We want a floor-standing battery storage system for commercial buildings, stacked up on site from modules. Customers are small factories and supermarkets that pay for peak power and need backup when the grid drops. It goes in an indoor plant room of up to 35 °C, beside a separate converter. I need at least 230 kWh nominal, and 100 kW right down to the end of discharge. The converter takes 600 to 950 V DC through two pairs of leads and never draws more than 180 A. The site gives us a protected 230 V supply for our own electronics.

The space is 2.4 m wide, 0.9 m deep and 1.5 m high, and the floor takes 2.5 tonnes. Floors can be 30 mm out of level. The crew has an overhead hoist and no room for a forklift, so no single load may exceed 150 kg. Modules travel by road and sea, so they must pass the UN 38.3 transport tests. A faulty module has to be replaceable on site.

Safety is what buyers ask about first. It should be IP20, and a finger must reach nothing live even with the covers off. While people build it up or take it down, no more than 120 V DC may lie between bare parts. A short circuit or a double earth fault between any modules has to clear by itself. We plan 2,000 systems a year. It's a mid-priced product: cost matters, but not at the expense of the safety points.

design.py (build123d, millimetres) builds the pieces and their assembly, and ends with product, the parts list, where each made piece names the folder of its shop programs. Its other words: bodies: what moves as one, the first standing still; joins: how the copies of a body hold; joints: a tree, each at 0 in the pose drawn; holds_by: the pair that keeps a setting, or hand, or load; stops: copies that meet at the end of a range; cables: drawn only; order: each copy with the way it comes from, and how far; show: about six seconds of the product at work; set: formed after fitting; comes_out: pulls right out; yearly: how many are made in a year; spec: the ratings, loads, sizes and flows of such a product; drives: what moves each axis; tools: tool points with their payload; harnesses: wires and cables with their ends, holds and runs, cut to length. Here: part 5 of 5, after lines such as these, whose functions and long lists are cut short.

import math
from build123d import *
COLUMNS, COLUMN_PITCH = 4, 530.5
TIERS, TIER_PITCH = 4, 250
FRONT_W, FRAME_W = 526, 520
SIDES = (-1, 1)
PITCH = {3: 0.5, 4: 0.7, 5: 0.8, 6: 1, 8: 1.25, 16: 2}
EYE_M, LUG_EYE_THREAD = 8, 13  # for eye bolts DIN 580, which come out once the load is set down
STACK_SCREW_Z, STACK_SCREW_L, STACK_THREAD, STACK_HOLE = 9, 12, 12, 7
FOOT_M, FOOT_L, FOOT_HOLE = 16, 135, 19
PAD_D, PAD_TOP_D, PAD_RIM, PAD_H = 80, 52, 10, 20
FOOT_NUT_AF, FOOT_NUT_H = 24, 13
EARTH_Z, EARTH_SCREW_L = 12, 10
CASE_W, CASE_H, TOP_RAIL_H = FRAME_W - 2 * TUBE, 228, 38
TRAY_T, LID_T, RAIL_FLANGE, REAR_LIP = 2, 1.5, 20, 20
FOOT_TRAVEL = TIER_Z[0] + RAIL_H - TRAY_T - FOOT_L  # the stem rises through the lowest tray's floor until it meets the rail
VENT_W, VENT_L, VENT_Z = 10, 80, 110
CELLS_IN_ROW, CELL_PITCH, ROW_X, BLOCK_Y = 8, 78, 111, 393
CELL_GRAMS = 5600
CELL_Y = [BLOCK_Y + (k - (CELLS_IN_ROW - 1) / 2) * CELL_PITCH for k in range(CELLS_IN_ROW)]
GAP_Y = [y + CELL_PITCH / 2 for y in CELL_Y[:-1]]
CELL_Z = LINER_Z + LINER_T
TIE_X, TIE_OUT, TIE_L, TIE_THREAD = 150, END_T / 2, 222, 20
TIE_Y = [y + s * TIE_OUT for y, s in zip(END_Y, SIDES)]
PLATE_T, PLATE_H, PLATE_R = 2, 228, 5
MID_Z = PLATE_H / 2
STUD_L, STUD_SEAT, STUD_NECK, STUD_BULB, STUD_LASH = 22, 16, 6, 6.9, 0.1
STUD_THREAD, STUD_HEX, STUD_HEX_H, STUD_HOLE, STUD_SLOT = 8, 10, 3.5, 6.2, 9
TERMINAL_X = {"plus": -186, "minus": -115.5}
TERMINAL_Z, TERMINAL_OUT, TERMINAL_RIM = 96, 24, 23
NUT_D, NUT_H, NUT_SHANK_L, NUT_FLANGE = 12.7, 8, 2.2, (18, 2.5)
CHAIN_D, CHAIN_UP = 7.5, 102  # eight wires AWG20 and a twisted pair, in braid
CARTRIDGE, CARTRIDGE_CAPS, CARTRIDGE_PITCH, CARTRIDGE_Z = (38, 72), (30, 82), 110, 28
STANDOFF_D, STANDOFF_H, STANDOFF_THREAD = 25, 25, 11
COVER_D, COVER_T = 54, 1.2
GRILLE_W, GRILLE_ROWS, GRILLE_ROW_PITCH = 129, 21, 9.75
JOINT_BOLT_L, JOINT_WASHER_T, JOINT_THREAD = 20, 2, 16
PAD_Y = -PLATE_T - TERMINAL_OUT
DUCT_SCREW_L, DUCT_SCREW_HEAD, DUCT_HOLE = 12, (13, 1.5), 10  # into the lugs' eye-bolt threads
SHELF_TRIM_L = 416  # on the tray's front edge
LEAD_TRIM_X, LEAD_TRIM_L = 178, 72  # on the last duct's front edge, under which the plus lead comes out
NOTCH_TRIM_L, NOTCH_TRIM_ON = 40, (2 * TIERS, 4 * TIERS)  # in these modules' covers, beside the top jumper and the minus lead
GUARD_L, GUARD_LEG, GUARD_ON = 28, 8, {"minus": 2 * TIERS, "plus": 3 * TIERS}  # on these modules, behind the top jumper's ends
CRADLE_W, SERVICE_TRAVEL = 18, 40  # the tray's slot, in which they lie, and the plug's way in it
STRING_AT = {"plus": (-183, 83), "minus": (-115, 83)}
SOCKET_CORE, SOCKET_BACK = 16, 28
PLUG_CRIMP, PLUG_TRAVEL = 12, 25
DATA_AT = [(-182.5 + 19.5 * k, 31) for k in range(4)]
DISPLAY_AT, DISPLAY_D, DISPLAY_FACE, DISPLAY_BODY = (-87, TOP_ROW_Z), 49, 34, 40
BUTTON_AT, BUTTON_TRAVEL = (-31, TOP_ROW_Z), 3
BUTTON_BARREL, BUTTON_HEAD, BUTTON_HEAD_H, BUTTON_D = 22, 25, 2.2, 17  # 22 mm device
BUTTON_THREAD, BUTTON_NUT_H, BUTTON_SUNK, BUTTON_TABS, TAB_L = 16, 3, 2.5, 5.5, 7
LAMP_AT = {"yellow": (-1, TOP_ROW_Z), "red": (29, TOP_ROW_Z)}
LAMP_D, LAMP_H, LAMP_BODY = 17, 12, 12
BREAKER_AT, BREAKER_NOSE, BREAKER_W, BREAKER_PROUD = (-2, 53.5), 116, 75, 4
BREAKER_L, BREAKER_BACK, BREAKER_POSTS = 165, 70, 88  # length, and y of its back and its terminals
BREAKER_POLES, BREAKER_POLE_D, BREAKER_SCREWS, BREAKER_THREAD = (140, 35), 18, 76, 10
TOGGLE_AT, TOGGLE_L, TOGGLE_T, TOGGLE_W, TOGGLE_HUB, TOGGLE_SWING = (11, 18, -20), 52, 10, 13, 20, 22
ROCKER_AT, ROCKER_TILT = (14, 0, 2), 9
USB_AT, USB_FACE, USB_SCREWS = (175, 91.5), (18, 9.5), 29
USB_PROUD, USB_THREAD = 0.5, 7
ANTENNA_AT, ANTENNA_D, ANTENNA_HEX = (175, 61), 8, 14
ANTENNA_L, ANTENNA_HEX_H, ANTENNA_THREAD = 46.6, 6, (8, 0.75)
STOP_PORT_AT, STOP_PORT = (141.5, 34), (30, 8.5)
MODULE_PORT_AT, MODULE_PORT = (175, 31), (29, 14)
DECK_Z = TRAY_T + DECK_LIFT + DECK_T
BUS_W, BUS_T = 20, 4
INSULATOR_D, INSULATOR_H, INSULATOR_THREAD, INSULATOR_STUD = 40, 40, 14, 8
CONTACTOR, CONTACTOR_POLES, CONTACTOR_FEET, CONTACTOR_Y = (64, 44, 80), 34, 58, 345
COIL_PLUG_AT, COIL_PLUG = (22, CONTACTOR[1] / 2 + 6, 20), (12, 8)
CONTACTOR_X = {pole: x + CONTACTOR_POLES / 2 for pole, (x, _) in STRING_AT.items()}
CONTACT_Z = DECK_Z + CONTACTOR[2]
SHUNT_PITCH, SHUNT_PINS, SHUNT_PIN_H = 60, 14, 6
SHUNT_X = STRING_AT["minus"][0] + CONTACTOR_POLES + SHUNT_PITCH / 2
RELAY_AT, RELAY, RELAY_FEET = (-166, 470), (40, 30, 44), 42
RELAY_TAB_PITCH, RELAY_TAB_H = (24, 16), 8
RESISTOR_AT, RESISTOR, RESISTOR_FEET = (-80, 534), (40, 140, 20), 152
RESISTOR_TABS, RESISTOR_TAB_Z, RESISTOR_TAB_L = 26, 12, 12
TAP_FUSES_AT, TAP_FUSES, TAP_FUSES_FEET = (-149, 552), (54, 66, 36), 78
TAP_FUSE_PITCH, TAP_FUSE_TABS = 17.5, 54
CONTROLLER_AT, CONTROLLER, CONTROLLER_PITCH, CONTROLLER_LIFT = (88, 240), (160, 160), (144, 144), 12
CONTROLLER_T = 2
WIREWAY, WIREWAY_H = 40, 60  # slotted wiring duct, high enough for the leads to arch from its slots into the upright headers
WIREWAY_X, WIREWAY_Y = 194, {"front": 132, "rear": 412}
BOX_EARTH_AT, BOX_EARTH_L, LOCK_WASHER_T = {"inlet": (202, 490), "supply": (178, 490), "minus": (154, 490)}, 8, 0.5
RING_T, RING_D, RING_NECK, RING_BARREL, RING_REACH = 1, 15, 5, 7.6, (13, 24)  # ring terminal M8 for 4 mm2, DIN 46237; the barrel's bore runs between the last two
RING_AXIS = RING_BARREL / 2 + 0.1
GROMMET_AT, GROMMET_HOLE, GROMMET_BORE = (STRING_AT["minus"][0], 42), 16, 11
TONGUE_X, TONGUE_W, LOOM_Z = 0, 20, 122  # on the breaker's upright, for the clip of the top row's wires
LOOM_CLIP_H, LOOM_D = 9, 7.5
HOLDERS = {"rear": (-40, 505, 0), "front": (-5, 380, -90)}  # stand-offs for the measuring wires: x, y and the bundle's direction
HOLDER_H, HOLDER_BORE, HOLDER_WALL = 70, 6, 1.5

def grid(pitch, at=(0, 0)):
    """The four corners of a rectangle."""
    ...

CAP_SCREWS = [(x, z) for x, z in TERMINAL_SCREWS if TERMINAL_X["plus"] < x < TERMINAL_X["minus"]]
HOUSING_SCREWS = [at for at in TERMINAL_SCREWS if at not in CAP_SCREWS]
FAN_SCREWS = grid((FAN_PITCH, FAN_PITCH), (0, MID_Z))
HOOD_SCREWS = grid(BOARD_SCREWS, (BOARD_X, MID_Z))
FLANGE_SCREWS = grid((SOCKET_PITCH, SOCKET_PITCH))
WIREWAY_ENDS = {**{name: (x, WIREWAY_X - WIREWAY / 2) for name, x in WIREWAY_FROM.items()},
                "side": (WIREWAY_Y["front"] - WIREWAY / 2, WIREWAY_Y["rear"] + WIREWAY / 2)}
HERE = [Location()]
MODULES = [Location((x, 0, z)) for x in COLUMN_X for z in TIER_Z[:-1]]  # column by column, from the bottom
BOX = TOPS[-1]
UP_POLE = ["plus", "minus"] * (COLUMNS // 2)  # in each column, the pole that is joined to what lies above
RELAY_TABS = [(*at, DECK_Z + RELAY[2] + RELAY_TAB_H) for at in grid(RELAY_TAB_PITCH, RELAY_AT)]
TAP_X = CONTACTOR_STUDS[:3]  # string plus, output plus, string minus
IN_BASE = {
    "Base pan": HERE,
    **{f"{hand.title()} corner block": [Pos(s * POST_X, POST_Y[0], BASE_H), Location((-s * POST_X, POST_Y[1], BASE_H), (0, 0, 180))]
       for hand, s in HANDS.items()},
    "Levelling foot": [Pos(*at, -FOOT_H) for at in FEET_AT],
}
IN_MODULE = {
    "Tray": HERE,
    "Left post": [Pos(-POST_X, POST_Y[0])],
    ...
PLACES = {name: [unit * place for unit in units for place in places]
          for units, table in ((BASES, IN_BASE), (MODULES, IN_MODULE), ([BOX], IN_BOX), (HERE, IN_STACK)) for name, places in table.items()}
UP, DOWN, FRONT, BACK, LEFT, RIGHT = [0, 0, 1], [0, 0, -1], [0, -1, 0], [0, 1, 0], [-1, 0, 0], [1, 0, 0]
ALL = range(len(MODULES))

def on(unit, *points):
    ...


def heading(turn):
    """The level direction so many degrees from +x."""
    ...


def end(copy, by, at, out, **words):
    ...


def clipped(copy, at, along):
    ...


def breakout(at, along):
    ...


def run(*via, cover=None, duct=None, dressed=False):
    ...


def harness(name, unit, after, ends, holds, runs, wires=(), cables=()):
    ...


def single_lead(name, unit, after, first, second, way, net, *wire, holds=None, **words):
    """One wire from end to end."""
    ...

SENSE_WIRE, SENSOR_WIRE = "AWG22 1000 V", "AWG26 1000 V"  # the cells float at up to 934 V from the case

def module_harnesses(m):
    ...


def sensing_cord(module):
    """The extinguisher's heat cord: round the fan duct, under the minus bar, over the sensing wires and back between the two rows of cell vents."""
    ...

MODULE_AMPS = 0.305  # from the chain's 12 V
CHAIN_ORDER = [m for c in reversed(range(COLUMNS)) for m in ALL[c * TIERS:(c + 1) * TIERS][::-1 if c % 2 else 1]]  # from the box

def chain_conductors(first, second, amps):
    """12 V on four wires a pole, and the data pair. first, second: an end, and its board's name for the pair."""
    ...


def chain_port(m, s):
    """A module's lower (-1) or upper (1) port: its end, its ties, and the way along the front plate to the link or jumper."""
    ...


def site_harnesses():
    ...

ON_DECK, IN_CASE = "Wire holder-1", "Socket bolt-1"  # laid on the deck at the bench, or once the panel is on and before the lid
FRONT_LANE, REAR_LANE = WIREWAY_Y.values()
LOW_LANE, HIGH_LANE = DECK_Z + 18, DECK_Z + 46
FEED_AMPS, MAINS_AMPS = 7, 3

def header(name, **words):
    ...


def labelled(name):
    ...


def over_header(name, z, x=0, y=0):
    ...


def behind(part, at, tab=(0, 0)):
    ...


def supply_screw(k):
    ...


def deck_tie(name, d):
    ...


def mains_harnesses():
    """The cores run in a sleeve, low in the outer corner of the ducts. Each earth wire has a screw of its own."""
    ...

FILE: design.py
def control_loom():
    """12 V from the supply through the start switch, and the wires of display, lamps, breaker contact and coils; one loom in the three ducts."""
    front, rear, z, x = FRONT_LANE + 8, REAR_LANE - 6, HIGH_LANE, WIREWAY_X - 4
    tabs = {"C": (-1, 0), "NO": (1, 0), "A": (0, 1), "K": (0, -1)}
    ends = {
        "switch": end("Start switch-1", "solder", behind("button", BUTTON_AT), BACK,
                      pins={pin: behind("button", BUTTON_AT, (i * BUTTON_TABS, j * BUTTON_TABS)) for pin, (i, j) in tabs.items()}),
        "dial": end("Display-1", "JST ZH 4", behind("display", DISPLAY_AT), BACK, row=RIGHT),
        **{f"{colour} lamp": end(f"{colour.title()} lamp-1", "spade 2.8", behind("lamp", at), BACK, row=RIGHT, pitch=LAMP_BODY / 2) for colour, at in LAMP_AT.items()},
        "contact": end("Breaker-1", "lead", (30, 40, BREAKER_AT[1] + BREAKER_W / 2), UP, row=RIGHT),
        "V+": supply_screw(6), "V-": supply_screw(3),
        **{f"{pole} contactor": end(f"Contactor-{k}", "JST XH 2", Vector(at, CONTACTOR_Y, DECK_Z) + COIL_PLUG_AT, BACK, row=RIGHT, keyed="a printed marker sleeve")
           for k, (pole, at) in enumerate(CONTACTOR_X.items(), 1)},
        "relay": end("Precharge relay-1", "spade 6.3", (RELAY_AT[0], *RELAY_TABS[0][1:]), UP, row=RIGHT, pitch=RELAY_TAB_PITCH[0]),
        **{name: header(name) for name in ("12 V", "display", "breaker")},
        **{name: labelled(name) for name in ("yellow", "red", "ring", "plus coil", "minus coil", "relay coil")}}
    holds = {"tongue": clipped("Loom clip-1", (TONGUE_X, BREAKER_BACK - LOOM_CLIP_H, LOOM_Z), RIGHT),
             "drop": breakout((30, 88, 96), DOWN), "gate": breakout((50, front, z), RIGHT),
             "r1": breakout((156, rear, z), LEFT), "r2": breakout((118, rear, z), LEFT), "r3": breakout((-58, rear, LOW_LANE + 2), LEFT),
             "r4": breakout((-118, rear, LOW_LANE + 2), LEFT)}
    inner, outer, wall = FRONT_LANE + WIREWAY / 2, REAR_LANE + WIREWAY / 2, REAR_LANE - WIREWAY / 2
    runs = [run("dial", 125, (-72, 56, 124), "tongue"), run("switch", 46, "tongue"), run("tongue", 62, (26, 70, 118), "drop", cover="spiral"),
            run("yellow lamp", 85, (14, 58, 132), (30, 80, 120), "drop"), run("red lamp", 75, (32, 76, 124), "drop"), run("contact", 65, (34, 64, 110), "drop"),
            run("drop", 92, (30, 100, z + 4), (32, 128, z), "gate", cover="spiral"),
            *[run("gate", long, (slot, inner, z), name) for name, slot, long in (("display", 64, 55), ("yellow", 64, 55), ("red", 84, 70), ("breaker", 84, 70))],
            run("gate", 416, (120, front + 4, z + 5), (x - 12, front + 6, z + 2), (x, 180, z), (x, rear - 40, z), (x - 8, rear - 5, z), "r1", duct="Side wireway-1"),
            run("r1", 118, (144, wall, z), "12 V"), run("r1", 135, (124, wall, z), "ring"), run("r1", 38, "r2", duct="Rear wireway-1"),
            run("r2", 78, (104, outer, z - 10), "V+"), run("r2", 92, (84, outer, z - 10), "V-"),
            *[run("r2", long, (slot, wall, z), f"{name} coil") for name, slot, long in (("relay", 104, 118), ("minus", 104, 120), ("plus", 84, 135))],
            run("r2", 180, (90, rear, z - 2), (-30, rear, LOW_LANE + 4), "r3", 60, "r4", duct="Rear wireway-1"),
            run("r3", 42, "minus contactor"), run("r4", 45, (-136, wall, LOW_LANE + 2), "plus contactor"),
            run("r4", 120, (-156, outer, z), (-164, 448, 88), "relay")]
    wires = [["+12V_IN", "V+.1", "switch.C", "AWG16 red", FEED_AMPS], ["+12V", "switch.NO", "12 V.1", "AWG16 red", FEED_AMPS],
             ["GND", "V-.1", "12 V.3", "AWG16 black", FEED_AMPS],
             ["+12V", "ring.1", "switch.A", "AWG24 red", 0.02], ["GND", "ring.2", "switch.K", "AWG24 black", 0.02],
             ["BREAKER", "breaker.1", "contact.1", "AWG24 white", 0.01], ["GND", "breaker.2", "contact.2", "AWG24 black", 0.01]]
    wires += [[net, f"display.{pin}", f"dial.{pin}", f"AWG26 {colour}", 0.1]
              for pin, (net, colour) in enumerate((("+5V", "red"), ("DISPLAY_TX", "white"), ("DISPLAY_RX", "grey"), ("GND", "black")), 1)]
    for colour in LAMP_AT:
        wires += [[net, f"{colour}.{pin}", f"{colour} lamp.{pin}", f"AWG24 {core}", 0.02] for pin, net, core in ((1, "+12V", "red"), (2, colour.upper(), "grey"))]
    for name, load, amps in (("plus", "plus contactor", 0.5), ("minus", "minus contactor", 0.5), ("relay", "relay", 0.25)):
        wires += [[net, f"{name} coil.{pin}", f"{load}.{pin}", f"AWG22 {core}", amps] for pin, net, core in ((1, "COILS", "violet"), (2, name.upper(), "grey"))]
    return harness("Control", BOX, IN_CASE, ends, holds, runs, wires)


def port_harnesses():
    """The panel's ports come with their leads, whose plugs pass the cut-outs."""
    names = ("ethernet", "converter", "string in", "string out")
    cores = {name: [[f"{line}_H", "4", "2", "blue", 0.05], [f"{line}_L", "5", "3", "white", 0.05], ["GND", "2", "1", "orange"], ["GND", "S", "4", "grey"]]
             for name, line in zip(names[1:], ("CONVERTER", "STRING", "STRING"))}  # CAN on the RJ45's middle pair; S is the screen's drain wire
    cores["ethernet"] = [[f"WIRE_{pin}", pin, pin, colour, 0.02] for pin, colour in zip("1236", ("white", "orange", "white", "green"))]  # pairs 1-2 and 3-6
    inner, x, z = FRONT_LANE + WIREWAY / 2, WIREWAY_X, HIGH_LANE
    wires, pair = chain_conductors(("module port", "LINE_"), ("chain port", "LINE_"), len(ALL) * MODULE_AMPS)
    return [
        harness("Data", BOX, IN_CASE,
                {**{f"port{k}": end(f"Data port-{k}", "lead", behind("data", at), BACK) for k, at in enumerate(DATA_AT, 1)}, **{name: labelled(name) for name in names}},
                {"front": deck_tie("data front", 9.6), "rear": deck_tie("data rear", 9.6)},
                [*[run(f"port{k}", long, "front") for k, long in enumerate((150, 135, 123, 114), 1)], run("front", 46, "rear"),
                 *[run("rear", long, over_header(name, z + 4, -24), name) for name, long in zip(names, (148, 140, 136, 132))]], (),
                [{"kind": "4x0.14 screened twisted-pair cable", "d": 4, "from": f"port{k}", "to": name, "cores": cores[name]} for k, name in enumerate(names, 1)]),
        harness("Ports", BOX, IN_CASE,
                {"USB port": end("USB port-1", "lead", behind("USB", USB_AT), BACK), "stub": end("Antenna-1", "lead", behind("antenna", ANTENNA_AT), BACK),
                 "chain port": end("Module port-1", "lead", behind("module port", MODULE_PORT_AT), BACK, pins={
                     str(k + 1): behind("module port", MODULE_PORT_AT, (3 * (k % 6 - 2.5), 3 * (k // 6 - 0.5))) for k in range(12)}),
                 "stop port": end("Stop port-1", "solder", behind("stop", STOP_PORT_AT), BACK, row=RIGHT, pitch=3.81),
                 "radio": end("Controller board-1", "U.FL", over_header("antenna", DECK_Z + CONTROLLER_LIFT + CONTROLLER_T + 3.2), UP, exit=FRONT),
                 **{name: header(name) for name in ("USB", "stop")}, "module port": labelled("module port")},
                {"tie": deck_tie("ports", 9)},
                [run("USB port", 125, "tie"), run("stub", 115, "tie"), run("stop port", 105, "tie", cover="twisted"),
                 run("chain port", 92, (184, 66, DECK_Z + 16), "tie",
                     115, (172, FRONT_LANE - 4, 26), (146, FRONT_LANE + 8, 48), (139, inner + 4, z), "module port", cover="braid"),
                 run("tie", 148, (164, FRONT_LANE - 8, 20), (118, FRONT_LANE - 4, 44), (104, inner - 2, z - 2), "USB", duct="Front wireway-1"),
                 run("tie", 135, (166, FRONT_LANE - 12, 18), (132, FRONT_LANE, 36), (124, inner, 40), (124, 172, 36), "radio"),
                 run("tie", 118, (x - 10, 160, 24), (x - 13, 179, 40), (x - WIREWAY / 2, 182, 44), "stop", cover="twisted")],
                [*wires, *[[net, f"stop port.{pin}", f"stop.{pin + 1}", "AWG22 yellow", 1.25] for pin, net in enumerate(("STOP_OUT", "COILS"), 1)]],
                [*pair, {"kind": "coax 1.13", "d": 1.13, "from": "stub", "to": "radio"},
                 {"kind": "USB cable, screened, twisted pair", "d": 3.5, "from": "USB port", "to": "USB", "cores": [
                     ["USB_POWER", "1", "1", "red", 0.5], ["USB_N", "2", "2", "white"], ["USB_P", "3", "3", "green"],
                     ["GND", "4", "4", "black", 0.5], ["GND", "S", "5", "grey"]]}])]


def chain_feed():
    """The chain's first lead is tied to the deck and leaves by a grommet in the floor, behind the minus lead. Its free end is tied and plugged on site."""
    port, plug, ties, way = chain_port(CHAIN_ORDER[0], 1)
    (x, y), hold, on_site = GROMMET_AT, deck_tie("chain", CHAIN_D), {"after": "Base clip-1"}
    runs = [run(*way, cover="braid"),
            run(way[-1], 180, *on(BOX, (x + 4, -11, -34), (x, -8, -11), (x, y - 7, -11), (x, y + 9, 17), (x + 2, 76, 17)), "deck", cover="braid", dressed=True),
            run("deck", 205, *on(BOX, (-50, 120, 22), (20, 126, 40), (40, 150, HIGH_LANE + 2)), "box", cover="braid", duct="Front wireway-1")]
    return harness("Chain 1", HERE[0], IN_CASE, {"box": header("chain", fitted_in_place=True), port[0]: plug | on_site},
                   {"deck": hold | {"at": on(BOX, hold["at"])[0]}, **{name: held | on_site for name, held in ties.items()}},
                   runs, *chain_conductors(("box", "LINE_"), port, len(ALL) * MODULE_AMPS))


def string_wires():
    """Precharge and measuring wires at the string's potential, which stay out of the ducts. Each tap runs to its fuse in a sleeve of its own.
    The receptacles on the first two fuses' outlets are twin crimps, made for two wires."""
    fused, head, high = "AWG18 silicone 1000 V orange", CONTACT_Z + BUS_T + RING_AXIS, DECK_Z + HOLDER_H
    nets, headers = ("PLUS0", "DIVIDER0", "MINUS0"), ("string plus", "output", "string minus")

    def fuse(k, s):
        """The front (-1) or rear (1) tab of the k-th tap's fuse."""
        x, y = TAP_FUSES_AT
        return end("Tap fuses-1", "spade 6.3", (x + (k - 1) * TAP_FUSE_PITCH, y + s * TAP_FUSE_TABS / 2, DECK_Z + TAP_FUSES[2] + RELAY_TAB_H), UP)

    def resistor(s):
        x, y = RESISTOR_AT
        return end("Resistor terminals-1", "flag 4.8", (x + s * RESISTOR_TABS / 2, y - RESISTOR[1] / 2 - RESISTOR_TAB_L, DECK_Z + RESISTOR_TAB_Z), UP)

    relay = [end("Precharge relay-1", "spade 6.3", at, UP) for at in RELAY_TABS[1::2]]
    return [
        *[single_lead(f"Tap {k + 1}", BOX, ON_DECK, end(bar, "ring M8", (x, CONTACTOR_Y + RING_REACH[1], head), BACK, drawn=f"Tap terminal-{k + 1}"), fuse(k, 1),
                      [235, (fuse(k, 1)["at"][0], 530, head + 8)], net, "4 mm2 silicone 1000 V orange", 0.01, cover="orange sleeve")
          for k, (x, bar, net) in enumerate(zip(TAP_X, ("Riser bar-1", "Plus breaker bar-1", "Shunt-1"), ("B+", "P+", "P-")))],
        single_lead("Precharge", BOX, ON_DECK, relay[1], resistor(-1), [120, (-124, 466, 88)], "PRECHARGE", fused),
        harness("Measuring", BOX, ON_DECK,
                {**{f"fuse{k}": fuse(k, -1) for k in range(3)}, "relay": relay[0], "resistor": resistor(1), **{name: labelled(name) for name in headers}},
                {"join": breakout((-104, 508, high + 4), RIGHT),
                 **{name: clipped(f"Wire holder-{k}", (x, y, high), heading(turn)) for k, (name, (x, y, turn)) in enumerate(HOLDERS.items(), 1)}},
                [*[run(f"fuse{k}", long, "join") for k, long in enumerate((78, 60, 42))],
                 run("fuse0", 72, (-172, 502, 90), "relay"), run("join", 105, (-72, 480, 72), "resistor"),
                 run("join", 65, "rear", 146, (-8, 480, high), "front", cover="orange sleeve"),
                 *[run("front", long, over_header(name, 62, -8, 10), name) for name, long in zip(headers, (65, 150, 78))]],
                [*[[net, f"fuse{k}.1", f"{name}.1", fused, 0.001] for k, (net, name) in enumerate(zip(nets, headers))],
                 [nets[0], "fuse0.1", "relay.1", fused], [nets[1], "fuse1.1", "resistor.1", fused]]),
        harness("Shunt", BOX, ON_DECK,
                {"pins": end("Shunt-1", "solder", (SHUNT_X, CONTACTOR_Y, CONTACT_Z + BUS_T + SHUNT_PIN_H), UP, row=RIGHT, pitch=SHUNT_PINS), "board": header("shunt")}, {},
                [run("pins", 148, (-38, 332, 117), (6, 296, 86), "board", cover="twisted")],
                [["STRING", "pins.1", "board.1", f"{SENSE_WIRE} orange", 0.001], ["SHUNT", "pins.2", "board.3", f"{SENSE_WIRE} white", 0.001]])]


def box_harnesses():
    return [*string_wires(), *mains_harnesses(), control_loom(), *port_harnesses(), chain_feed()]


# Joins, joints and order of assembly

DUCTS = ["Plus duct-1", "Minus duct-1", "Plus duct-2"]
CORNER_BLOCKS = ["Left corner block", "Right corner block"]
TERMINAL_BARS = ["Plus terminal bar", "Minus lead bar"]


def copies(name, unit=None):
    """Names of a piece's copies: all, or those of one module or base."""
    each = len(PLACES[name] if unit is None else IN_MODULE.get(name) or IN_BASE[name])
    return [f"{name}-{(unit or 0) * each + k + 1}" for k in range(each)]


def some(unit, *names):
    return [copy for name in names for copy in copies(name, unit)]


def shares(name, count):
    """A piece's copies in so many equal runs."""
    names = copies(name)
    each = len(names) // count
    return [names[k * each:(k + 1) * each] for k in range(count)]


def duct_trims(duct):
    return some(None, "Edge trim", "Lead trim")[3 * DUCTS.index(duct):][:3]


def put(what, way=None, travel=40):
    return {"put": what, "from": way, "travel": travel} if way else {"put": what}


def module_joins(m):
    n = m + 1
    posts = some(m, "Left post", "Right post", "Rear post")
    leads = some(m, "Plus lead bar", "Minus lead bar")
    return ([[tube, f"Tray-{n}", "weld"] for tube in posts]  # MAG
            + [[lug, post, "weld"] for lug, post in zip(copies("Stacking lug", m), posts)]
            + [[bar, f"Cells-{n}", "weld"] for bar in some(m, "Cell bar", "Bridge bar") + leads]  # laser
            + [[nut, lead, "press"] for nut, lead in zip(copies("Terminal nut", m), some(m, *TERMINAL_BARS))]
            # the straps are slid on from below and above while a press holds the block 2 short between them; the spacers then keep them taut
            + [[strap, plate, "tie"] for strap in copies("Strap", m) for plate in some(m, "Front end plate", "Rear end plate")]
            + [[sheet, f"Cells-{n}", "glue"] for sheet in some(m, "Liner", "Top sheet")]  # double-sided tape
            + [[f"Cover-{n}", stud, "snap"] for stud in copies("Cover stud", m)]
            + [[f"Fan duct-{n}", f"Minus lead bar-{n}", "snap"], [f"Fan duct-{n}", f"Front plate-{n}", "stake"], [f"Extinguisher-{n}", f"Tray-{n}", "glue"]])


def other_joins():
    posts, rails = some(None, "Box left post", "Box right post", "Box rear post"), copies("Box rail")
    return ([[corner, f"Base pan-{c + 1}", "weld"] for c in range(COLUMNS) for corner in some(c, *CORNER_BLOCKS)]
            + [[tube, "Box tray-1", "weld"] for tube in posts + rails] + [[rail, post, "weld"] for rail, post in zip(2 * rails, posts)]
            + [[part, "Panel-1", "snap"] for part in some(None, "Display", "Yellow lamp", "Red lamp", "Data port", "Stop port", "Module port")]
            + [[way, "Deck-1", "glue"] for way in some(None, "Front wireway", "Rear wireway", "Side wireway")]
            + [[support, held, "snap"] for support in copies("Board support") for held in ("Deck-1", "Controller board-1")]
            + [[shelf, under, "rests"] for shelf, m in zip(copies("Cable tray"), ALL[TIERS - 1::TIERS]) for under in some(m, "Lid", "Stacking lug")[:3]]
            + [["Service socket-1", "Cable tray-2", "rests"]]
            + [[holder, "Deck-1", "snap"] for holder in some(None, "Wire holder", "Loom clip")]
            + [[clip, base, "glue"] for base, clips in zip(copies("Base pan")[::2], shares("Base clip", 2)) for clip in clips]
            + [[trim, shelf, "clamp"] for trim, shelf in zip(copies("Tray trim"), copies("Cable tray"))]
            + [[trim, duct, "clamp"] for duct in DUCTS for trim in duct_trims(duct)]
            + [[trim, f"Cover-{n}", "clamp"] for trim, n in zip(copies("Notch trim"), NOTCH_TRIM_ON)]
            + [[guard, f"Front plate-{n}", "glue"] for guard, n in zip(copies("Edge guard"), GUARD_ON.values())]
            + [["Chain terminator-1", f"Board hood-{TIERS}", "snap"], ["Shunt nut-1", "Minus breaker bar-1", "press"]])


def module_steps(m):
    n = m + 1

    def of(*names):
        return some(m, *names)

    return [
        {"group": f"case {n}", "steps": [
            put(of("Tray")), put(of("Left post", "Right post"), FRONT, 60), put(of("Rear post"), BACK, 60), put(of("Stacking lug"), UP)]},
        *[{"group": f"{pole} lead {n}", "steps": [put([bar]), put([nut], BACK, 20)]}
          for pole, bar, nut in zip(TERMINAL_X, of(*TERMINAL_BARS), of("Terminal nut"))],
        {"group": f"block {n}", "steps": [
            put(of("Cells")), put(of("Air spacer"), UP, 220), put(of("Liner"), DOWN, 240), put(of("Front end plate"), FRONT), put(of("Rear end plate"), BACK),
            *[put([strap], way, 80) for strap, way in zip(of("Strap"), (DOWN, UP))], put(of("Top sheet"), UP),
            put(of("Fuse insulator"), FRONT), put(of("Module fuse"), FRONT), put(of("Plus lead bar"), UP, 220), put([f"@plus lead {n}"], FRONT),
            put(of("Module fuse bolt"), FRONT), put(of("Cell bar", "Bridge bar"), UP), put([f"@minus lead {n}"], UP, 150)]},
        {"group": f"front {n}", "steps": [
            put(of("Fan duct")), put(of("Front plate"), FRONT), put(of("Plus terminal housing", "Minus terminal housing", "Monitor board"), FRONT),
            put(of("Fan frame", "Fan rotor"), FRONT), put(of("Board hood"), FRONT), put(of("Housing screw", "Fan screw", "Hood screw", "Cover earth screw"), FRONT)]},
        {"group": f"module {n}", "steps": [
            put([f"@case {n}"]), put([f"@block {n}"], UP, 280), put(of("Extinguisher"), FRONT, 60), put([f"@front {n}"], FRONT, 80),
            put(of("Cover stud"), FRONT), put(of("Lid"), UP, 280), put(of("Tie bolt"), UP, 240)]},
    ]


def box_steps():
    def of(*names):
        return some(None, *names)

    return [
        {"group": "box case", "steps": [
            put(of("Box tray")), put(of("Box rail"), DOWN, 60), put(of("Box left post", "Box right post"), FRONT, 60), put(of("Box rear post"), BACK, 60)]},
        {"group": "shunt bar", "steps": [put(of("Minus breaker bar")), put(of("Shunt nut"), DOWN)]},
        {"group": "deck", "steps": [
            put(of("Deck")), put(of("Insulator", "Contactor", "Precharge relay", "Tap fuses", "Power supply", "Board support"), UP),
            put(of("Precharge resistor", "Resistor terminals"), UP),
            put(of("Controller board"), UP),
            put(of("Contactor screw", "Precharge screw", "Supply screw", "Box earth screw"), UP, 100),
            put(of("Breaker", "Breaker terminals", "Breaker handle"), FRONT), put(of("Breaker screw"), BACK),
            put(of("Input bar", "Riser bar"), UP, 60), put(of("Fuse"), UP, 80), put(of("Fuse bolt"), UP),
            put(of("Plus breaker bar"), UP, 60), put(["@shunt bar"], RIGHT, 60), put(of("Minus output bar"), UP, 90), put(of("Plus output bar", "Shunt"), UP, 60),
            put(of("Tap terminal"), UP), put(of("Contactor bolt", "Shunt bolt"), UP), put(of("Breaker bolt"), BACK, 25),
            put(of("Front wireway"), RIGHT, 320), put(of("Rear wireway"), UP, 60), put(of("Side wireway"), UP, 60),
            put(of("Loom clip"), FRONT), put(of("Wire holder"), UP)]},
        {"group": "panel", "steps": [
            put(of("Panel")), *[put(list(pair), FRONT) for pair in zip(of("Plus socket", "Minus socket"), of("Socket contact"))],
            put(of("Display", "Display glass"), FRONT), put(of("Start switch", "Start button"), FRONT, 50), put(of("Mains inlet", "Mains rocker"), FRONT),
            put(of("Yellow lamp", "Red lamp", "Data port", "Stop port", "Module port", "Antenna"), FRONT), put(of("Start switch nut", "USB port"), BACK),
            put(of("Socket screw", "USB screw", "Inlet screw"), FRONT)]},
        {"group": "box", "steps": [
            put(["@box case"]), put(of("Grommet"), UP), put(["@deck"], UP, 180), put(of("Deck screw"), UP, 180), put(["@panel"], FRONT, 60),
            put(of("Panel screw"), FRONT), put(of("Socket bolt"), BACK, 25), put(of("Box lid"), UP, 180), put(of("Box lid screw"), UP)]},
    ]


def string_steps(c):
    pole, way = UP_POLE[c], -1 if UP_POLE[c] == "plus" else 1
    low, high = shares("Cable lug", COLUMNS)[c]
    first, *leads = [low, *shares("Link", COLUMNS)[c], high][::way]
    caps = shares(f"{pole.title()} terminal cap", COLUMNS // 2)[c // 2][::way]
    steps = [put([first], FRONT)]
    for m, lead, cap in zip(ALL[c * TIERS:(c + 1) * TIERS][::way], leads, caps):
        steps += [put([lead], FRONT), put(copies("Terminal bolt", m), FRONT), put([cap], FRONT, 60), put(copies("Cap screw", m), FRONT, 60)]
    return steps


def closing_steps():
    """The service plug joins the string's halves only when all is capped and covered. The ducts then go over the laid cables."""
    trimmed = {f"Cover-{n}": trim for n, trim in zip(NOTCH_TRIM_ON, copies("Notch trim"))}
    steps = [put(copies("Chain terminator"), FRONT), put([cover for cover in copies("Cover") if cover not in trimmed], FRONT, 80)]
    for cover, trim in trimmed.items():
        steps += [{"group": cover.lower(), "steps": [put([cover]), put([trim], LEFT, 10)]}, put([f"@{cover.lower()}"], FRONT, 80)]
    steps += [put(copies("Service socket"), UP), {"put": copies("Service plug"), "path": [[-PLUG_TRAVEL, 0, 0], [0, 0, 40]]}]
    for duct in DUCTS:
        steps += [{"group": duct.lower(), "steps": [put([duct]), put(duct_trims(duct), DOWN)]}, put([f"@{duct.lower()}"], UP, 60)]
    return steps + [put(copies("Duct screw"), UP), put(some(None, "Plus plug", "Minus plug"), FRONT)]

def site_steps():
    steps = []
    for c in range(COLUMNS):
        steps += [{"group": f"base {c + 1}", "steps": [put(copies("Base pan", c)), put(some(c, *CORNER_BLOCKS), UP), put(copies("Levelling foot", c), DOWN)]},
                  put([f"@base {c + 1}"], RIGHT if c else None, 100)]
        for m in range(c * TIERS, (c + 1) * TIERS):
            front, rear = copies("Stack screw", m)
            steps += [*module_steps(m), put([f"@module {m + 1}"], UP, 60), put([front], FRONT), put([rear], BACK)]
    side, rear = copies("Box stack screw")
    steps += [*box_steps(), put(["@box"], UP, 60), put([side], RIGHT), put([rear], BACK),
              put(copies("Earth lug"), BACK), put(copies("Earth screw"), BACK), put(copies("Cable tray"), UP, 60),
              put(some(None, "Tray trim", "Edge guard"), FRONT), put(copies("Base clip"), DOWN)]
    return steps + [step for c in range(COLUMNS) for step in string_steps(c)] + closing_steps()


def origin(name, k=0):
    return [round(v, 2) for v in PLACES[name][k].position]


def made(folder, material, finish):
    return {"folder": folder, "material": material, "finish": finish}


def bought(name, material, finish, grams, threads=()):
    return {"bought": name, "material": material, "finish": finish, "grams": grams, **({"threads": threads} if threads else {})}


def thread(male, d, at, z0, z1, pitch=None):
    return {"male": male, "d": d, "pitch": pitch or PITCH[d], "from": [*at, z0], "to": [*at, z1]}


def earth_screw(m, length, grams):
    return bought(f"combination screw M{m} x {length} with captive serrated lock washer, DIN 6900-4", "steel", "zinc steel", grams,
                  [thread(True, m, (0, 0), -RING_T, LOCK_WASHER_T - length)])


def pan_screws(m, length, places, grams):
    return bought(f"set of {len(places)} pan head screws M{m} x {length}, ISO 7045", "steel", "zinc steel", len(places) * grams,
                  [thread(True, m, at, 0, -length) for at in places])


def insulator(high, deep, grams):
    return bought(f"busbar insulator {high} high, M8 insert and M8 stud", "BMC with brass inserts", "red plastic", grams,
                  [thread(False, 8, (0, 0), high, high - deep), thread(True, 8, (0, 0), 0, -INSULATOR_STUD)])


def wireway(name):
    long = WIREWAY_ENDS[name][1] - WIREWAY_ENDS[name][0]
    return bought(f"slotted wiring duct {WIREWAY} x {WIREWAY_H} with lid, self-adhesive, {long:g} long", "PVC", "#8d9298 plastic", round(0.38 * long))


# Front plates, covers, lids, trays, ducts, panel and base pans are too large to tumble: their cut edges are brushed to 0.2 to 0.3 before the powder coat, and drawn square
PAINT, ORANGE, DARK, BLACK = "#e4e5e8 paint", "#ff9a45 plastic", "black plastic", "black rubber"
DC01, S235, G20MN5 = "steel DC01", "mild steel S235", "cast steel G20Mn5"
FEET = range(len(PLACES["Levelling foot"]))
FAN = "axial fan 120 x 120 x 25 with brushless hub motor and moulded finger guard, 12 V 3.6 W, 135 m3/h"
BREAKER = "moulded-case DC breaker 2-pole 200 A 1000 V 20 kA, rear terminals, auxiliary contact"
SOCKET = "storage battery panel socket 200 A 1000 V, 8 mm pin, M8"
PLUG = "storage battery elbow plug 200 A 1000 V, latching, for 50 mm2"
DISPLAY = "round display 34 mm, 5 V 0.5 W, snap-in"
BUTTON = "panel push button 22 mm, latching, flush, 10 A, lit 12 V"
INLET = "IEC appliance inlet with switch and fuse, C14, 10 A, screwed, flange 57 x 48"
RESISTOR_UNIT = "aluminium-cased resistor 100 ohm 100 W, 1000 V"
JOINT_BOLT = bought(f"combination bolt M8 x {JOINT_BOLT_L} with captive conical washer, class 8.8, DIN 6900-5", "steel, class 8.8", "zinc steel", 16,
                    [thread(True, 8, (0, 0), -2, JOINT_WASHER_T - JOINT_BOLT_L)])
CLINCH_NUT = bought("flanged self-clinching nut M8", "steel", "zinc steel", 8, [thread(False, 8, (0, 0), NUT_H, -NUT_SHANK_L)])

product = {
    "name": "Stacked high-voltage battery, 819 V 257 kWh",
    "yearly": 2000,
    "pieces": {
        "Base pan": made("base_pan", S235, PAINT),
        "Left corner block": made("left_corner_block", G20MN5, PAINT),
        "Right corner block": made("right_corner_block", G20MN5, PAINT),
        "Levelling foot": bought(f"steel levelling foot M{FOOT_M} x {FOOT_L - PAD_H}, base {PAD_D}, with lock nut, 1500 kg", "steel", "zinc steel", 620,
                                 [thread(True, FOOT_M, (0, 0), PAD_H + 2 * FOOT_NUT_H, FOOT_L)]),
        "Earth lug": bought("crimp cable lug 25 mm2, M6", "tinned copper", "tin", 14),
        "Earth screw": earth_screw(6, EARTH_SCREW_L, 5.5),
        "Base clip": bought(f"self-adhesive cable clip for {CHAIN_D} mm", "PA6", DARK, 1),
        "Tray": {**made("tray", DC01, PAINT), "threads": [thread(False, 6, (s * TIE_X, y), 2 * TRAY_T, 0) for s in SIDES for y in TIE_Y]},
        "Left post": made("left_post", S235, PAINT),
        "Right post": made("right_post", S235, PAINT),
        "Rear post": made("rear_post", S235, PAINT),
        "Stacking lug": made("stacking_lug", G20MN5, PAINT),
        "Cells": bought("graded set of 16 prismatic LiFePO4 cells 3.2 V 314 Ah", "aluminium", "blue plastic", 2 * CELLS_IN_ROW * CELL_GRAMS),
        "Air spacer": made("air_spacer", "silicone", BLACK),
        "Liner": made("liner", "PC V0", DARK),
        "Front end plate": made("front_end_plate", "aluminium 6061-T6", "aluminium"),
        "Rear end plate": made("rear_end_plate", "aluminium 6061-T6", "aluminium"),
        "Strap": made("strap", "structural steel S355", DARK),
        "Top sheet": made("top_sheet", "PC-ABS V0", DARK),
        "Cell bar": made("cell_bar", "aluminium 1350", "aluminium"),
        "Bridge bar": made("bridge_bar", "aluminium 1350", "aluminium"),
        "Plus lead bar": made("plus_lead_bar", "aluminium 1350", "nickel"),
        "Minus lead bar": made("minus_lead_bar", "aluminium 1350", "nickel"),
        "Fuse insulator": insulator(STANDOFF_H, STANDOFF_THREAD, 30),
        "Module fuse": bought(f"bolted round battery fuse 400 A 1000 V DC 50 kA, {CARTRIDGE[0]} mm", "sand-filled glass-fibre tube with copper blades", "white plastic", 260),
        "Plus terminal bar": made("plus_terminal_bar", "copper ETP", "tin"),
        "Module fuse bolt": JOINT_BOLT,
        "Terminal nut": CLINCH_NUT,
        "Front plate": made("front_plate", DC01, PAINT),
        "Fan duct": {**made("fan_duct", "PC-ABS V0", DARK), "set": True},
        "Plus terminal housing": made("terminal_housing", "PBT-GF30 V0", "#e8642c plastic"),
        "Minus terminal housing": made("terminal_housing", "PBT-GF30 V0", DARK),
        "Housing screw": pan_screws(4, 8, HOUSING_SCREWS, 1.7),
        "Fan frame": bought(FAN, "pbt, glass-filled", DARK, 107),
        "Fan rotor": bought(FAN, "pbt, glass-filled, on a steel ring magnet", DARK, 70),
        "Fan screw": pan_screws(4, 30, FAN_SCREWS, 3.4),
        "Monitor board": made("monitor_board", "FR4", "green plastic"),
        "Board hood": made("board_hood", DC01, PAINT),
        "Hood screw": pan_screws(4, 8, HOOD_SCREWS, 1.7),
        "Cover earth screw": earth_screw(4, BOX_EARTH_L, 1.8),
        "Extinguisher": bought("aerosol extinguisher 20 g with sensing cord, fires at 170 C, self-adhesive", "stainless steel 304", "red paint", 160),
        "Cover stud": bought(f"snap stud {STUD_NECK} x {STUD_L} with slit spring sleeve, M5", "stainless steel 420", "stainless steel", 7,
                             [thread(True, 5, (0, 0), 0, -STUD_THREAD)]),
        "Lid": made("lid", DC01, PAINT),
        "Tie bolt": {**made("tie_bolt", "bolt steel 23MnB4", "zinc steel"), "threads": [thread(True, 6, (0, 0), TIE_THREAD - TIE_L, -TIE_L)]},
        "Stack screw": earth_screw(5, STACK_SCREW_L, 3.5),
        "Terminal bolt": JOINT_BOLT,
        "Cover": made("cover", DC01, PAINT),
        "Box tray": made("box_tray", DC01, PAINT),
        "Box left post": made("box_left_post", S235, PAINT),
        "Box right post": made("box_right_post", S235, PAINT),
        "Box rear post": made("box_rear_post", S235, PAINT),
        "Box rail": made("box_rail", S235, PAINT),
        "Grommet": bought(f"rubber grommet for a {GROMMET_HOLE} mm hole, 2 mm panel, bore {GROMMET_BORE}", "rubber", BLACK, 1),
        "Deck": made("deck", "galvanised steel DX51D", "zinc steel"),
        "Deck screw": {"bought": "ISO7045 M4x8"},
        "Box earth screw": earth_screw(4, BOX_EARTH_L, 1.8),
        "Insulator": insulator(INSULATOR_H, INSULATOR_THREAD, 85),
        "Breaker": bought(BREAKER, "BMC", "#34363c plastic", 1250,
                          [thread(False, 5, (s * BREAKER_SCREWS / 2, 0), -BREAKER_BACK - PLATE_T, BREAKER_THREAD - BREAKER_BACK - PLATE_T) for s in SIDES]),
        "Breaker terminals": bought(BREAKER, "silver-plated copper", "silver", 136,
                                    [thread(False, 8, at, -BREAKER_POSTS - PLATE_T, JOINT_THREAD - BREAKER_POSTS - PLATE_T) for at in grid(BREAKER_POLES)]),
        "Breaker handle": bought(BREAKER, "PA6-GF30", "#34363c plastic", 13),
        "Breaker screw": {"bought": "ISO7045 M5x10"},
        "Contactor": bought("sealed DC contactor 250 A 1000 V, coil 12 V 6 W", "PBT-GF30 with copper poles", DARK, 560,
                            [thread(False, 8, (s * CONTACTOR_POLES / 2, 0), CONTACTOR[2], CONTACTOR[2] - JOINT_THREAD) for s in SIDES]),
        "Contactor screw": {"bought": "ISO7045 M5x12"},
        "Precharge relay": bought("DC relay 20 A 1000 V, coil 12 V 3 W", "PBT-GF30", DARK, 140),
        "Precharge resistor": bought(RESISTOR_UNIT, "aluminium", "aluminium", 220),
        "Resistor terminals": bought(RESISTOR_UNIT, "ceramic", "white plastic", 3),
        "Tap fuses": bought("3-pole fuse block with carriers and fuses 10x38, 6 A 1000 V DC 30 kA", "PA6-GF30 V0", "#8d9298 plastic", 170),
        "Precharge screw": {"bought": "ISO7045 M4x8"},
        "Power supply": bought("enclosed power supply 12 V 150 W, 12.5 A, 159 x 97 x 30", "aluminium", "aluminium", 480),
        "Supply screw": {"bought": "ISO7045 M3x6"},
        "Controller board": made("controller_board", "FR4", "green plastic"),
        "Board support": bought(f"snap-in circuit board support, {CONTROLLER_LIFT} high", "PA6 V0", "white plastic", 0.8),
        "Wire holder": bought(f"snap-in stand-off cable clip for {HOLDER_BORE} mm, {HOLDER_H} high", "PA6 V0", "white plastic", 3),
        "Loom clip": bought(f"snap-in stand-off cable clip for {LOOM_D} mm, {LOOM_CLIP_H} high", "PA6 V0", "white plastic", 1),
        "Input bar": made("input_bar", "copper ETP", "tin"),
        "Riser bar": made("riser_bar", "copper ETP", "tin"),
        "Fuse": bought("bolted battery fuse 250 A 1000 V DC 50 kA", "ceramic with copper blades", "white plastic", 380),
        "Fuse bolt": JOINT_BOLT,
        "Plus breaker bar": made("plus_breaker_bar", "copper ETP", "tin"),
        "Minus breaker bar": made("minus_breaker_bar", "copper ETP", "tin"),
        "Shunt nut": CLINCH_NUT,
        "Shunt": bought("current shunt 300 A, 100 micro-ohm", "copper and manganin", "copper", 52),
        "Plus output bar": made("plus_output_bar", "copper ETP", "tin"),
        "Minus output bar": made("minus_output_bar", "copper ETP", "tin"),
        "Tap terminal": bought("crimp ring terminal M8, 4 to 6 mm2", "tinned copper", "tin", 4),
        "Contactor bolt": JOINT_BOLT,
        "Shunt bolt": JOINT_BOLT,
        "Breaker bolt": JOINT_BOLT,
        "Socket bolt": JOINT_BOLT,
        "Front wireway": wireway("front"),
        "Rear wireway": wireway("rear"),
        "Side wireway": wireway("side"),
        "Panel": made("panel", DC01, PAINT),
        "Panel screw": {"bought": "ISO7380 M4x8", "finish": "blackened steel"},
        "Plus socket": bought(SOCKET, "PA6-GF30 V0", ORANGE, 17),
        "Minus socket": bought(SOCKET, "PA6-GF30 V0", DARK, 17),
        "Socket contact": bought(SOCKET, "silver-plated copper", "silver", 52, [thread(False, 8, (0, 0), -SOCKET_BACK, JOINT_THREAD - SOCKET_BACK)]),
        "Socket screw": {**pan_screws(3, 6, FLANGE_SCREWS, 0.7), "finish": "blackened steel"},
        "Display": bought(DISPLAY, "PC", DARK, 22),
        "Display glass": bought(DISPLAY, "glass", "#e8e9ec plastic", 3),
        "Start switch": bought(BUTTON, "stainless steel 304", "blackened steel", 28.8, [thread(True, BUTTON_BARREL, (0, 0), 0, -BUTTON_THREAD, 1)]),
        "Start button": bought(BUTTON, "PC", "#7fc0f5 plastic", 1),
        "Start switch nut": bought(BUTTON, "nickel brass", "nickel", 5, [thread(False, BUTTON_BARREL, (0, 0), -PLATE_T, -PLATE_T - BUTTON_NUT_H, 1)]),
        "Yellow lamp": bought("snap-in indicator lamp 12 mm, LED, 12 V 0.2 W, yellow", "PC", "#e6e68a plastic", 6),
        "Red lamp": bought("snap-in indicator lamp 12 mm, LED, 12 V 0.2 W, red", "PC", "#e8202a plastic", 6),
        "Data port": bought("RJ45 panel jack, snap-in", "PBT", DARK, 6),
        "Stop port": bought("panel header 6-pole 3.81 mm, snap-in", "PA6", DARK, 4),
        "Module port": bought("panel header 12-pole 3 mm, snap-in", "PA6", DARK, 6),
        "USB port": bought("USB-A panel socket with screw ears", "PVC", DARK, 8,
                           [thread(False, 3, (s * USB_SCREWS / 2, 0), -PLATE_T, -PLATE_T - USB_THREAD) for s in SIDES]),
        "USB screw": {"bought": "ISO7045 M3x6"},
        "Antenna": bought("stub antenna 2.4 GHz, M8 fine thread", "TPE on brass", DARK, 9, [thread(True, ANTENNA_THREAD[0], (0, 0), 0, -8, ANTENNA_THREAD[1])]),
        "Mains inlet": bought(INLET, "pa6", DARK, 28),
        "Mains rocker": bought(INLET, "pc", DARK, 1.5),
        "Inlet screw": {"bought": "ISO10642 M3x8", "finish": "blackened steel"},
        "Box lid": made("box_lid", DC01, PAINT),
        "Box lid screw": {"bought": "ISO7380 M4x8", "finish": "zinc steel"},
        "Box stack screw": {"bought": "ISO7380 M5x12", "finish": "zinc steel"},
        "Plus plug": bought(PLUG + ", orange", "PA6-GF30 V0 with a copper contact", ORANGE, 95),
        "Minus plug": bought(PLUG + ", black", "PA6-GF30 V0 with a copper contact", DARK, 95),
        "Plus duct": made("plus_duct", DC01, PAINT),
        "Minus duct": made("minus_duct", DC01, PAINT),
        "Cable tray": made("cable_tray", "galvanised steel DX51D", "zinc steel"),
        "Tray trim": bought(f"clip-on edge trim for 1.5 mm sheet, {SHELF_TRIM_L} long", "rubber EPDM", BLACK, 4),
        "Service socket": bought("storage battery in-line socket 200 A 1000 V, touch-safe, 8 mm pin, for 50 mm2", "PA6-GF30 V0 with a copper contact", "#c4121a plastic", 85),
        "Service plug": bought("storage battery straight plug 200 A 1000 V, touch-safe, latching, for 50 mm2", "PA6-GF30 V0 with a copper contact", "#c4121a plastic", 80),
        "Duct screw": bought(f"socket screw M{EYE_M} x {DUCT_SCREW_L} with extra-low head", "steel", "zinc steel", 5.5, [thread(True, EYE_M, (0, 0), 0, -DUCT_SCREW_L)]),
        "Edge trim": bought("clip-on edge trim for 1.5 mm sheet, 72 long", "rubber EPDM", BLACK, 0.7),
        "Lead trim": bought(f"clip-on edge trim for 1.5 mm sheet, {LEAD_TRIM_L} long, white", "rubber EPDM", "white plastic", 0.7),
        "Notch trim": bought(f"clip-on edge trim for {COVER_T} mm sheet, {NOTCH_TRIM_L} long, white", "rubber EPDM", "white plastic", 0.4),
        "Edge guard": bought(f"self-adhesive edge trim, angle {GUARD_LEG} x {GUARD_LEG}, {GUARD_L} long, white", "rubber EPDM", "white plastic", 0.6),
        "Chain terminator": bought("terminating plug 12-pole 3 mm, 120 ohm, snap-in", "PA6", DARK, 7),
        "Link": made("link", "copper ETP", "#f7931e plastic"),
        "Cable lug": bought("crimp cable lug 50 mm2, M8, with heat-shrink sleeve", "tinned copper", "tin", 40),
        "Plus terminal cap": made("plus_terminal_cap", "PC-ABS V0", ORANGE),
        "Minus terminal cap": made("minus_terminal_cap", "PC-ABS V0", ORANGE),
        "Cap screw": pan_screws(4, 10, CAP_SCREWS, 1.9),
    },
    "bodies": {
        "frame": [],
        **{f"fan {m + 1}": copies("Fan rotor", m) for m in ALL},
        **{f"foot {k + 1}": [f"Levelling foot-{k + 1}"] for k in FEET},
        "breaker handle": ["Breaker handle-1"],
        "start button": ["Start button-1"],
        "mains rocker": ["Mains rocker-1"],
        "plus plug": ["Plus plug-1"],
        "minus plug": ["Minus plug-1"],
        "service plug": ["Service plug-1"],
    },
    "joins": [join for m in ALL for join in module_joins(m)] + other_joins(),
    "joints": [
        {"name": "breaker", "type": "hinge", "on": "frame", "moves": "breaker handle", "at": origin("Breaker handle"), "axis": UP,
         "range": [0, 2 * TOGGLE_SWING], "holds_by": ["Breaker handle-1", "Breaker-1"]},
        {"name": "start", "type": "slide", "on": "frame", "moves": "start button", "at": origin("Start button"), "axis": BACK,
         "range": [0, BUTTON_TRAVEL], "holds_by": ["Start button-1", "Start switch-1"]},
        {"name": "mains", "type": "hinge", "on": "frame", "moves": "mains rocker", "at": origin("Mains rocker"), "axis": LEFT,
         "range": [0, 2 * ROCKER_TILT], "holds_by": ["Mains rocker-1", "Mains inlet-1"]},
        *[{"name": f"{pole} plug", "type": "slide", "on": "frame", "moves": f"{pole} plug", "at": origin(f"{pole.title()} plug"), "axis": FRONT,
           "range": [0, PLUG_TRAVEL], "comes_out": True} for pole in STRING_AT],  # each has a latch inside, which its button frees
        {"name": "service plug", "type": "slide", "on": "frame", "moves": "service plug", "at": origin("Service plug"), "axis": LEFT,
         "range": [0, SERVICE_TRAVEL]},  # worked with the duct off; its latch is inside
        *[{"name": f"fan {m + 1}", "type": "hinge", "on": "frame", "moves": f"fan {m + 1}", "at": origin("Fan rotor", m), "axis": BACK} for m in ALL],
        *[{"name": f"foot {k + 1}", "type": "screw", "on": "frame", "moves": f"foot {k + 1}", "at": origin("Levelling foot", k), "axis": UP,
           "pitch": PITCH[FOOT_M], "range": [0, 360 * FOOT_TRAVEL / PITCH[FOOT_M]]} for k in FEET],
    ],
    "stops": [{"joint": "breaker", "at": at, "between": ["Breaker handle-1", "Breaker-1"]} for at in (0, 2 * TOGGLE_SWING)]
    + [{"joint": "service plug", "at": SERVICE_TRAVEL, "between": ["Service plug-1", "Cable tray-2"]}]
    + [{"joint": f"foot {k + 1}", "at": 360 * FOOT_TRAVEL / PITCH[FOOT_M], "between": [f"Levelling foot-{k + 1}", f"Tray-{k // 4 * TIERS + 1}"]} for k in FEET],
    "drives": [{"joint": f"fan {m + 1}", "by": some(m, "Fan frame", "Fan rotor"), "rated": 0.008, "peak": 0.016, "speed": 2300 * 6, "brake": False} for m in ALL],
    # String, 819.2 V 180 A: column 1's top plus terminal - red lead - plus socket - fuse - contactor - breaker - two orange outlets;
    #   column 4's top minus terminal - black lead - minus socket - fuse - contactor - shunt - breaker - two black outlets.
    #   Twelve links and three red jumpers put the modules in series; the top jumper is parted by the service plug.
    #   Each module has a 400 A fuse in its plus lead, for a short circuit or double earth fault that passes neither 250 A fuse of the box.
    #   Three taps on the contactors each have a 6 A fuse. Behind these, relay and resistor bridge the plus contactor (orange wires, 9 A peak), and more
    #   orange wires take the output's voltage (it ends the precharge) and both poles (insulation monitor) to the controller; a pair takes the shunt's.
    # Mains, 230 V 1 A: inlet - its fuse and rocker - supply (brown, blue); earth to its own screw on the deck, and from a second one to the supply.
    # 12 V, 7 A of 12.5: supply - start button - controller (red), and back (black); a black lead to a third screw earths the minus. One loom takes the
    #   controller to the three coils, the breaker's auxiliary contact, lamps and display; the panel's ports and the antenna have leads of their own.
    # Chain, 12 V 5 A and data: controller - each monitor board in turn (black braid) - terminating plug. Each board feeds its fan (0.3 A, three wires).
    #   It drops 0.6 V to its far end, where a short circuit (0.3 ohm) trips the supply's overload protection.
    # Earth: the site's lead - a base's front point - the other bases (25 mm2, at the rear) - each tier and the box by bare post seats and stack
    #   screws - front plates, lids, ducts, deck and panel by the bare seats of their screws - each cover by its own lead (4 mm2).
    # The site wires its emergency stop, which breaks the coils' plus, and the converter to the panel.
    # Module, 51.2 V 10 mA: both lead bars - the board's cell side (red, black), which reads 17 bars (white) and four thermistors (black pairs).
    "harnesses": [loom for m in ALL for loom in module_harnesses(m)] + box_harnesses() + site_harnesses(),
    "cables": [sensing_cord(module) for module in MODULES],
    "order": site_steps(),
    "show": [
        {"move": {"mains": 2 * ROCKER_TILT}, "seconds": 0.6},
        {"move": {"breaker": 2 * TOGGLE_SWING}, "seconds": 1},
        {"move": {"start": BUTTON_TRAVEL}, "seconds": 0.5},
        {"light": True, "seconds": 0.6},
        {"move": {f"fan {m + 1}": 1800 for m in ALL}, "seconds": 3.3, "steady": True},
    ],
    "spec": {
        "size": [(COLUMNS - 1) * COLUMN_PITCH + FRONT_W, 800, 1305],
        "grams": 2240000,
        "volts": 819.2, "amps": 180, "ka": 10, "watts_lost": 2800, "cooling": "AF", "ip": "IP20",  # fault current and losses are estimates
        "mates": [["Cable lug-1", "lug M8"], ["Link-1", "lug M8", list(on(MODULES[0], (TERMINAL_X["plus"], PAD_Y, TERMINAL_Z))[0]), BACK],
                  ["Start switch-1", "22 mm device"], ["Panel-1", "22 mm hole", origin("Start switch"), FRONT],
                  ["Cells-1", "prismatic 280", list(on(MODULES[0], (-ROW_X, CELL_Y[0], CELL_Z))[0]), UP]],
        "flows": [{"of": "air", "in": list(on(MODULES[0], (-CASE_W / 2 + 1, GAP_Y[3], VENT_Z))[0]),
                   "out": list(on(MODULES[0], (0, 2 - COVER_D - PLATE_T, MID_Z + 4 * GRILLE_ROW_PITCH))[0])}],
        "swap": {"pull": UP, "grip": "Stacking lug-13", "live": False, "tools": True,
                 "release": "string plugs, ducts, service plug, cover, terminal cap, links, chain plugs, top cables, cable tray and stack screws"},
    },
}
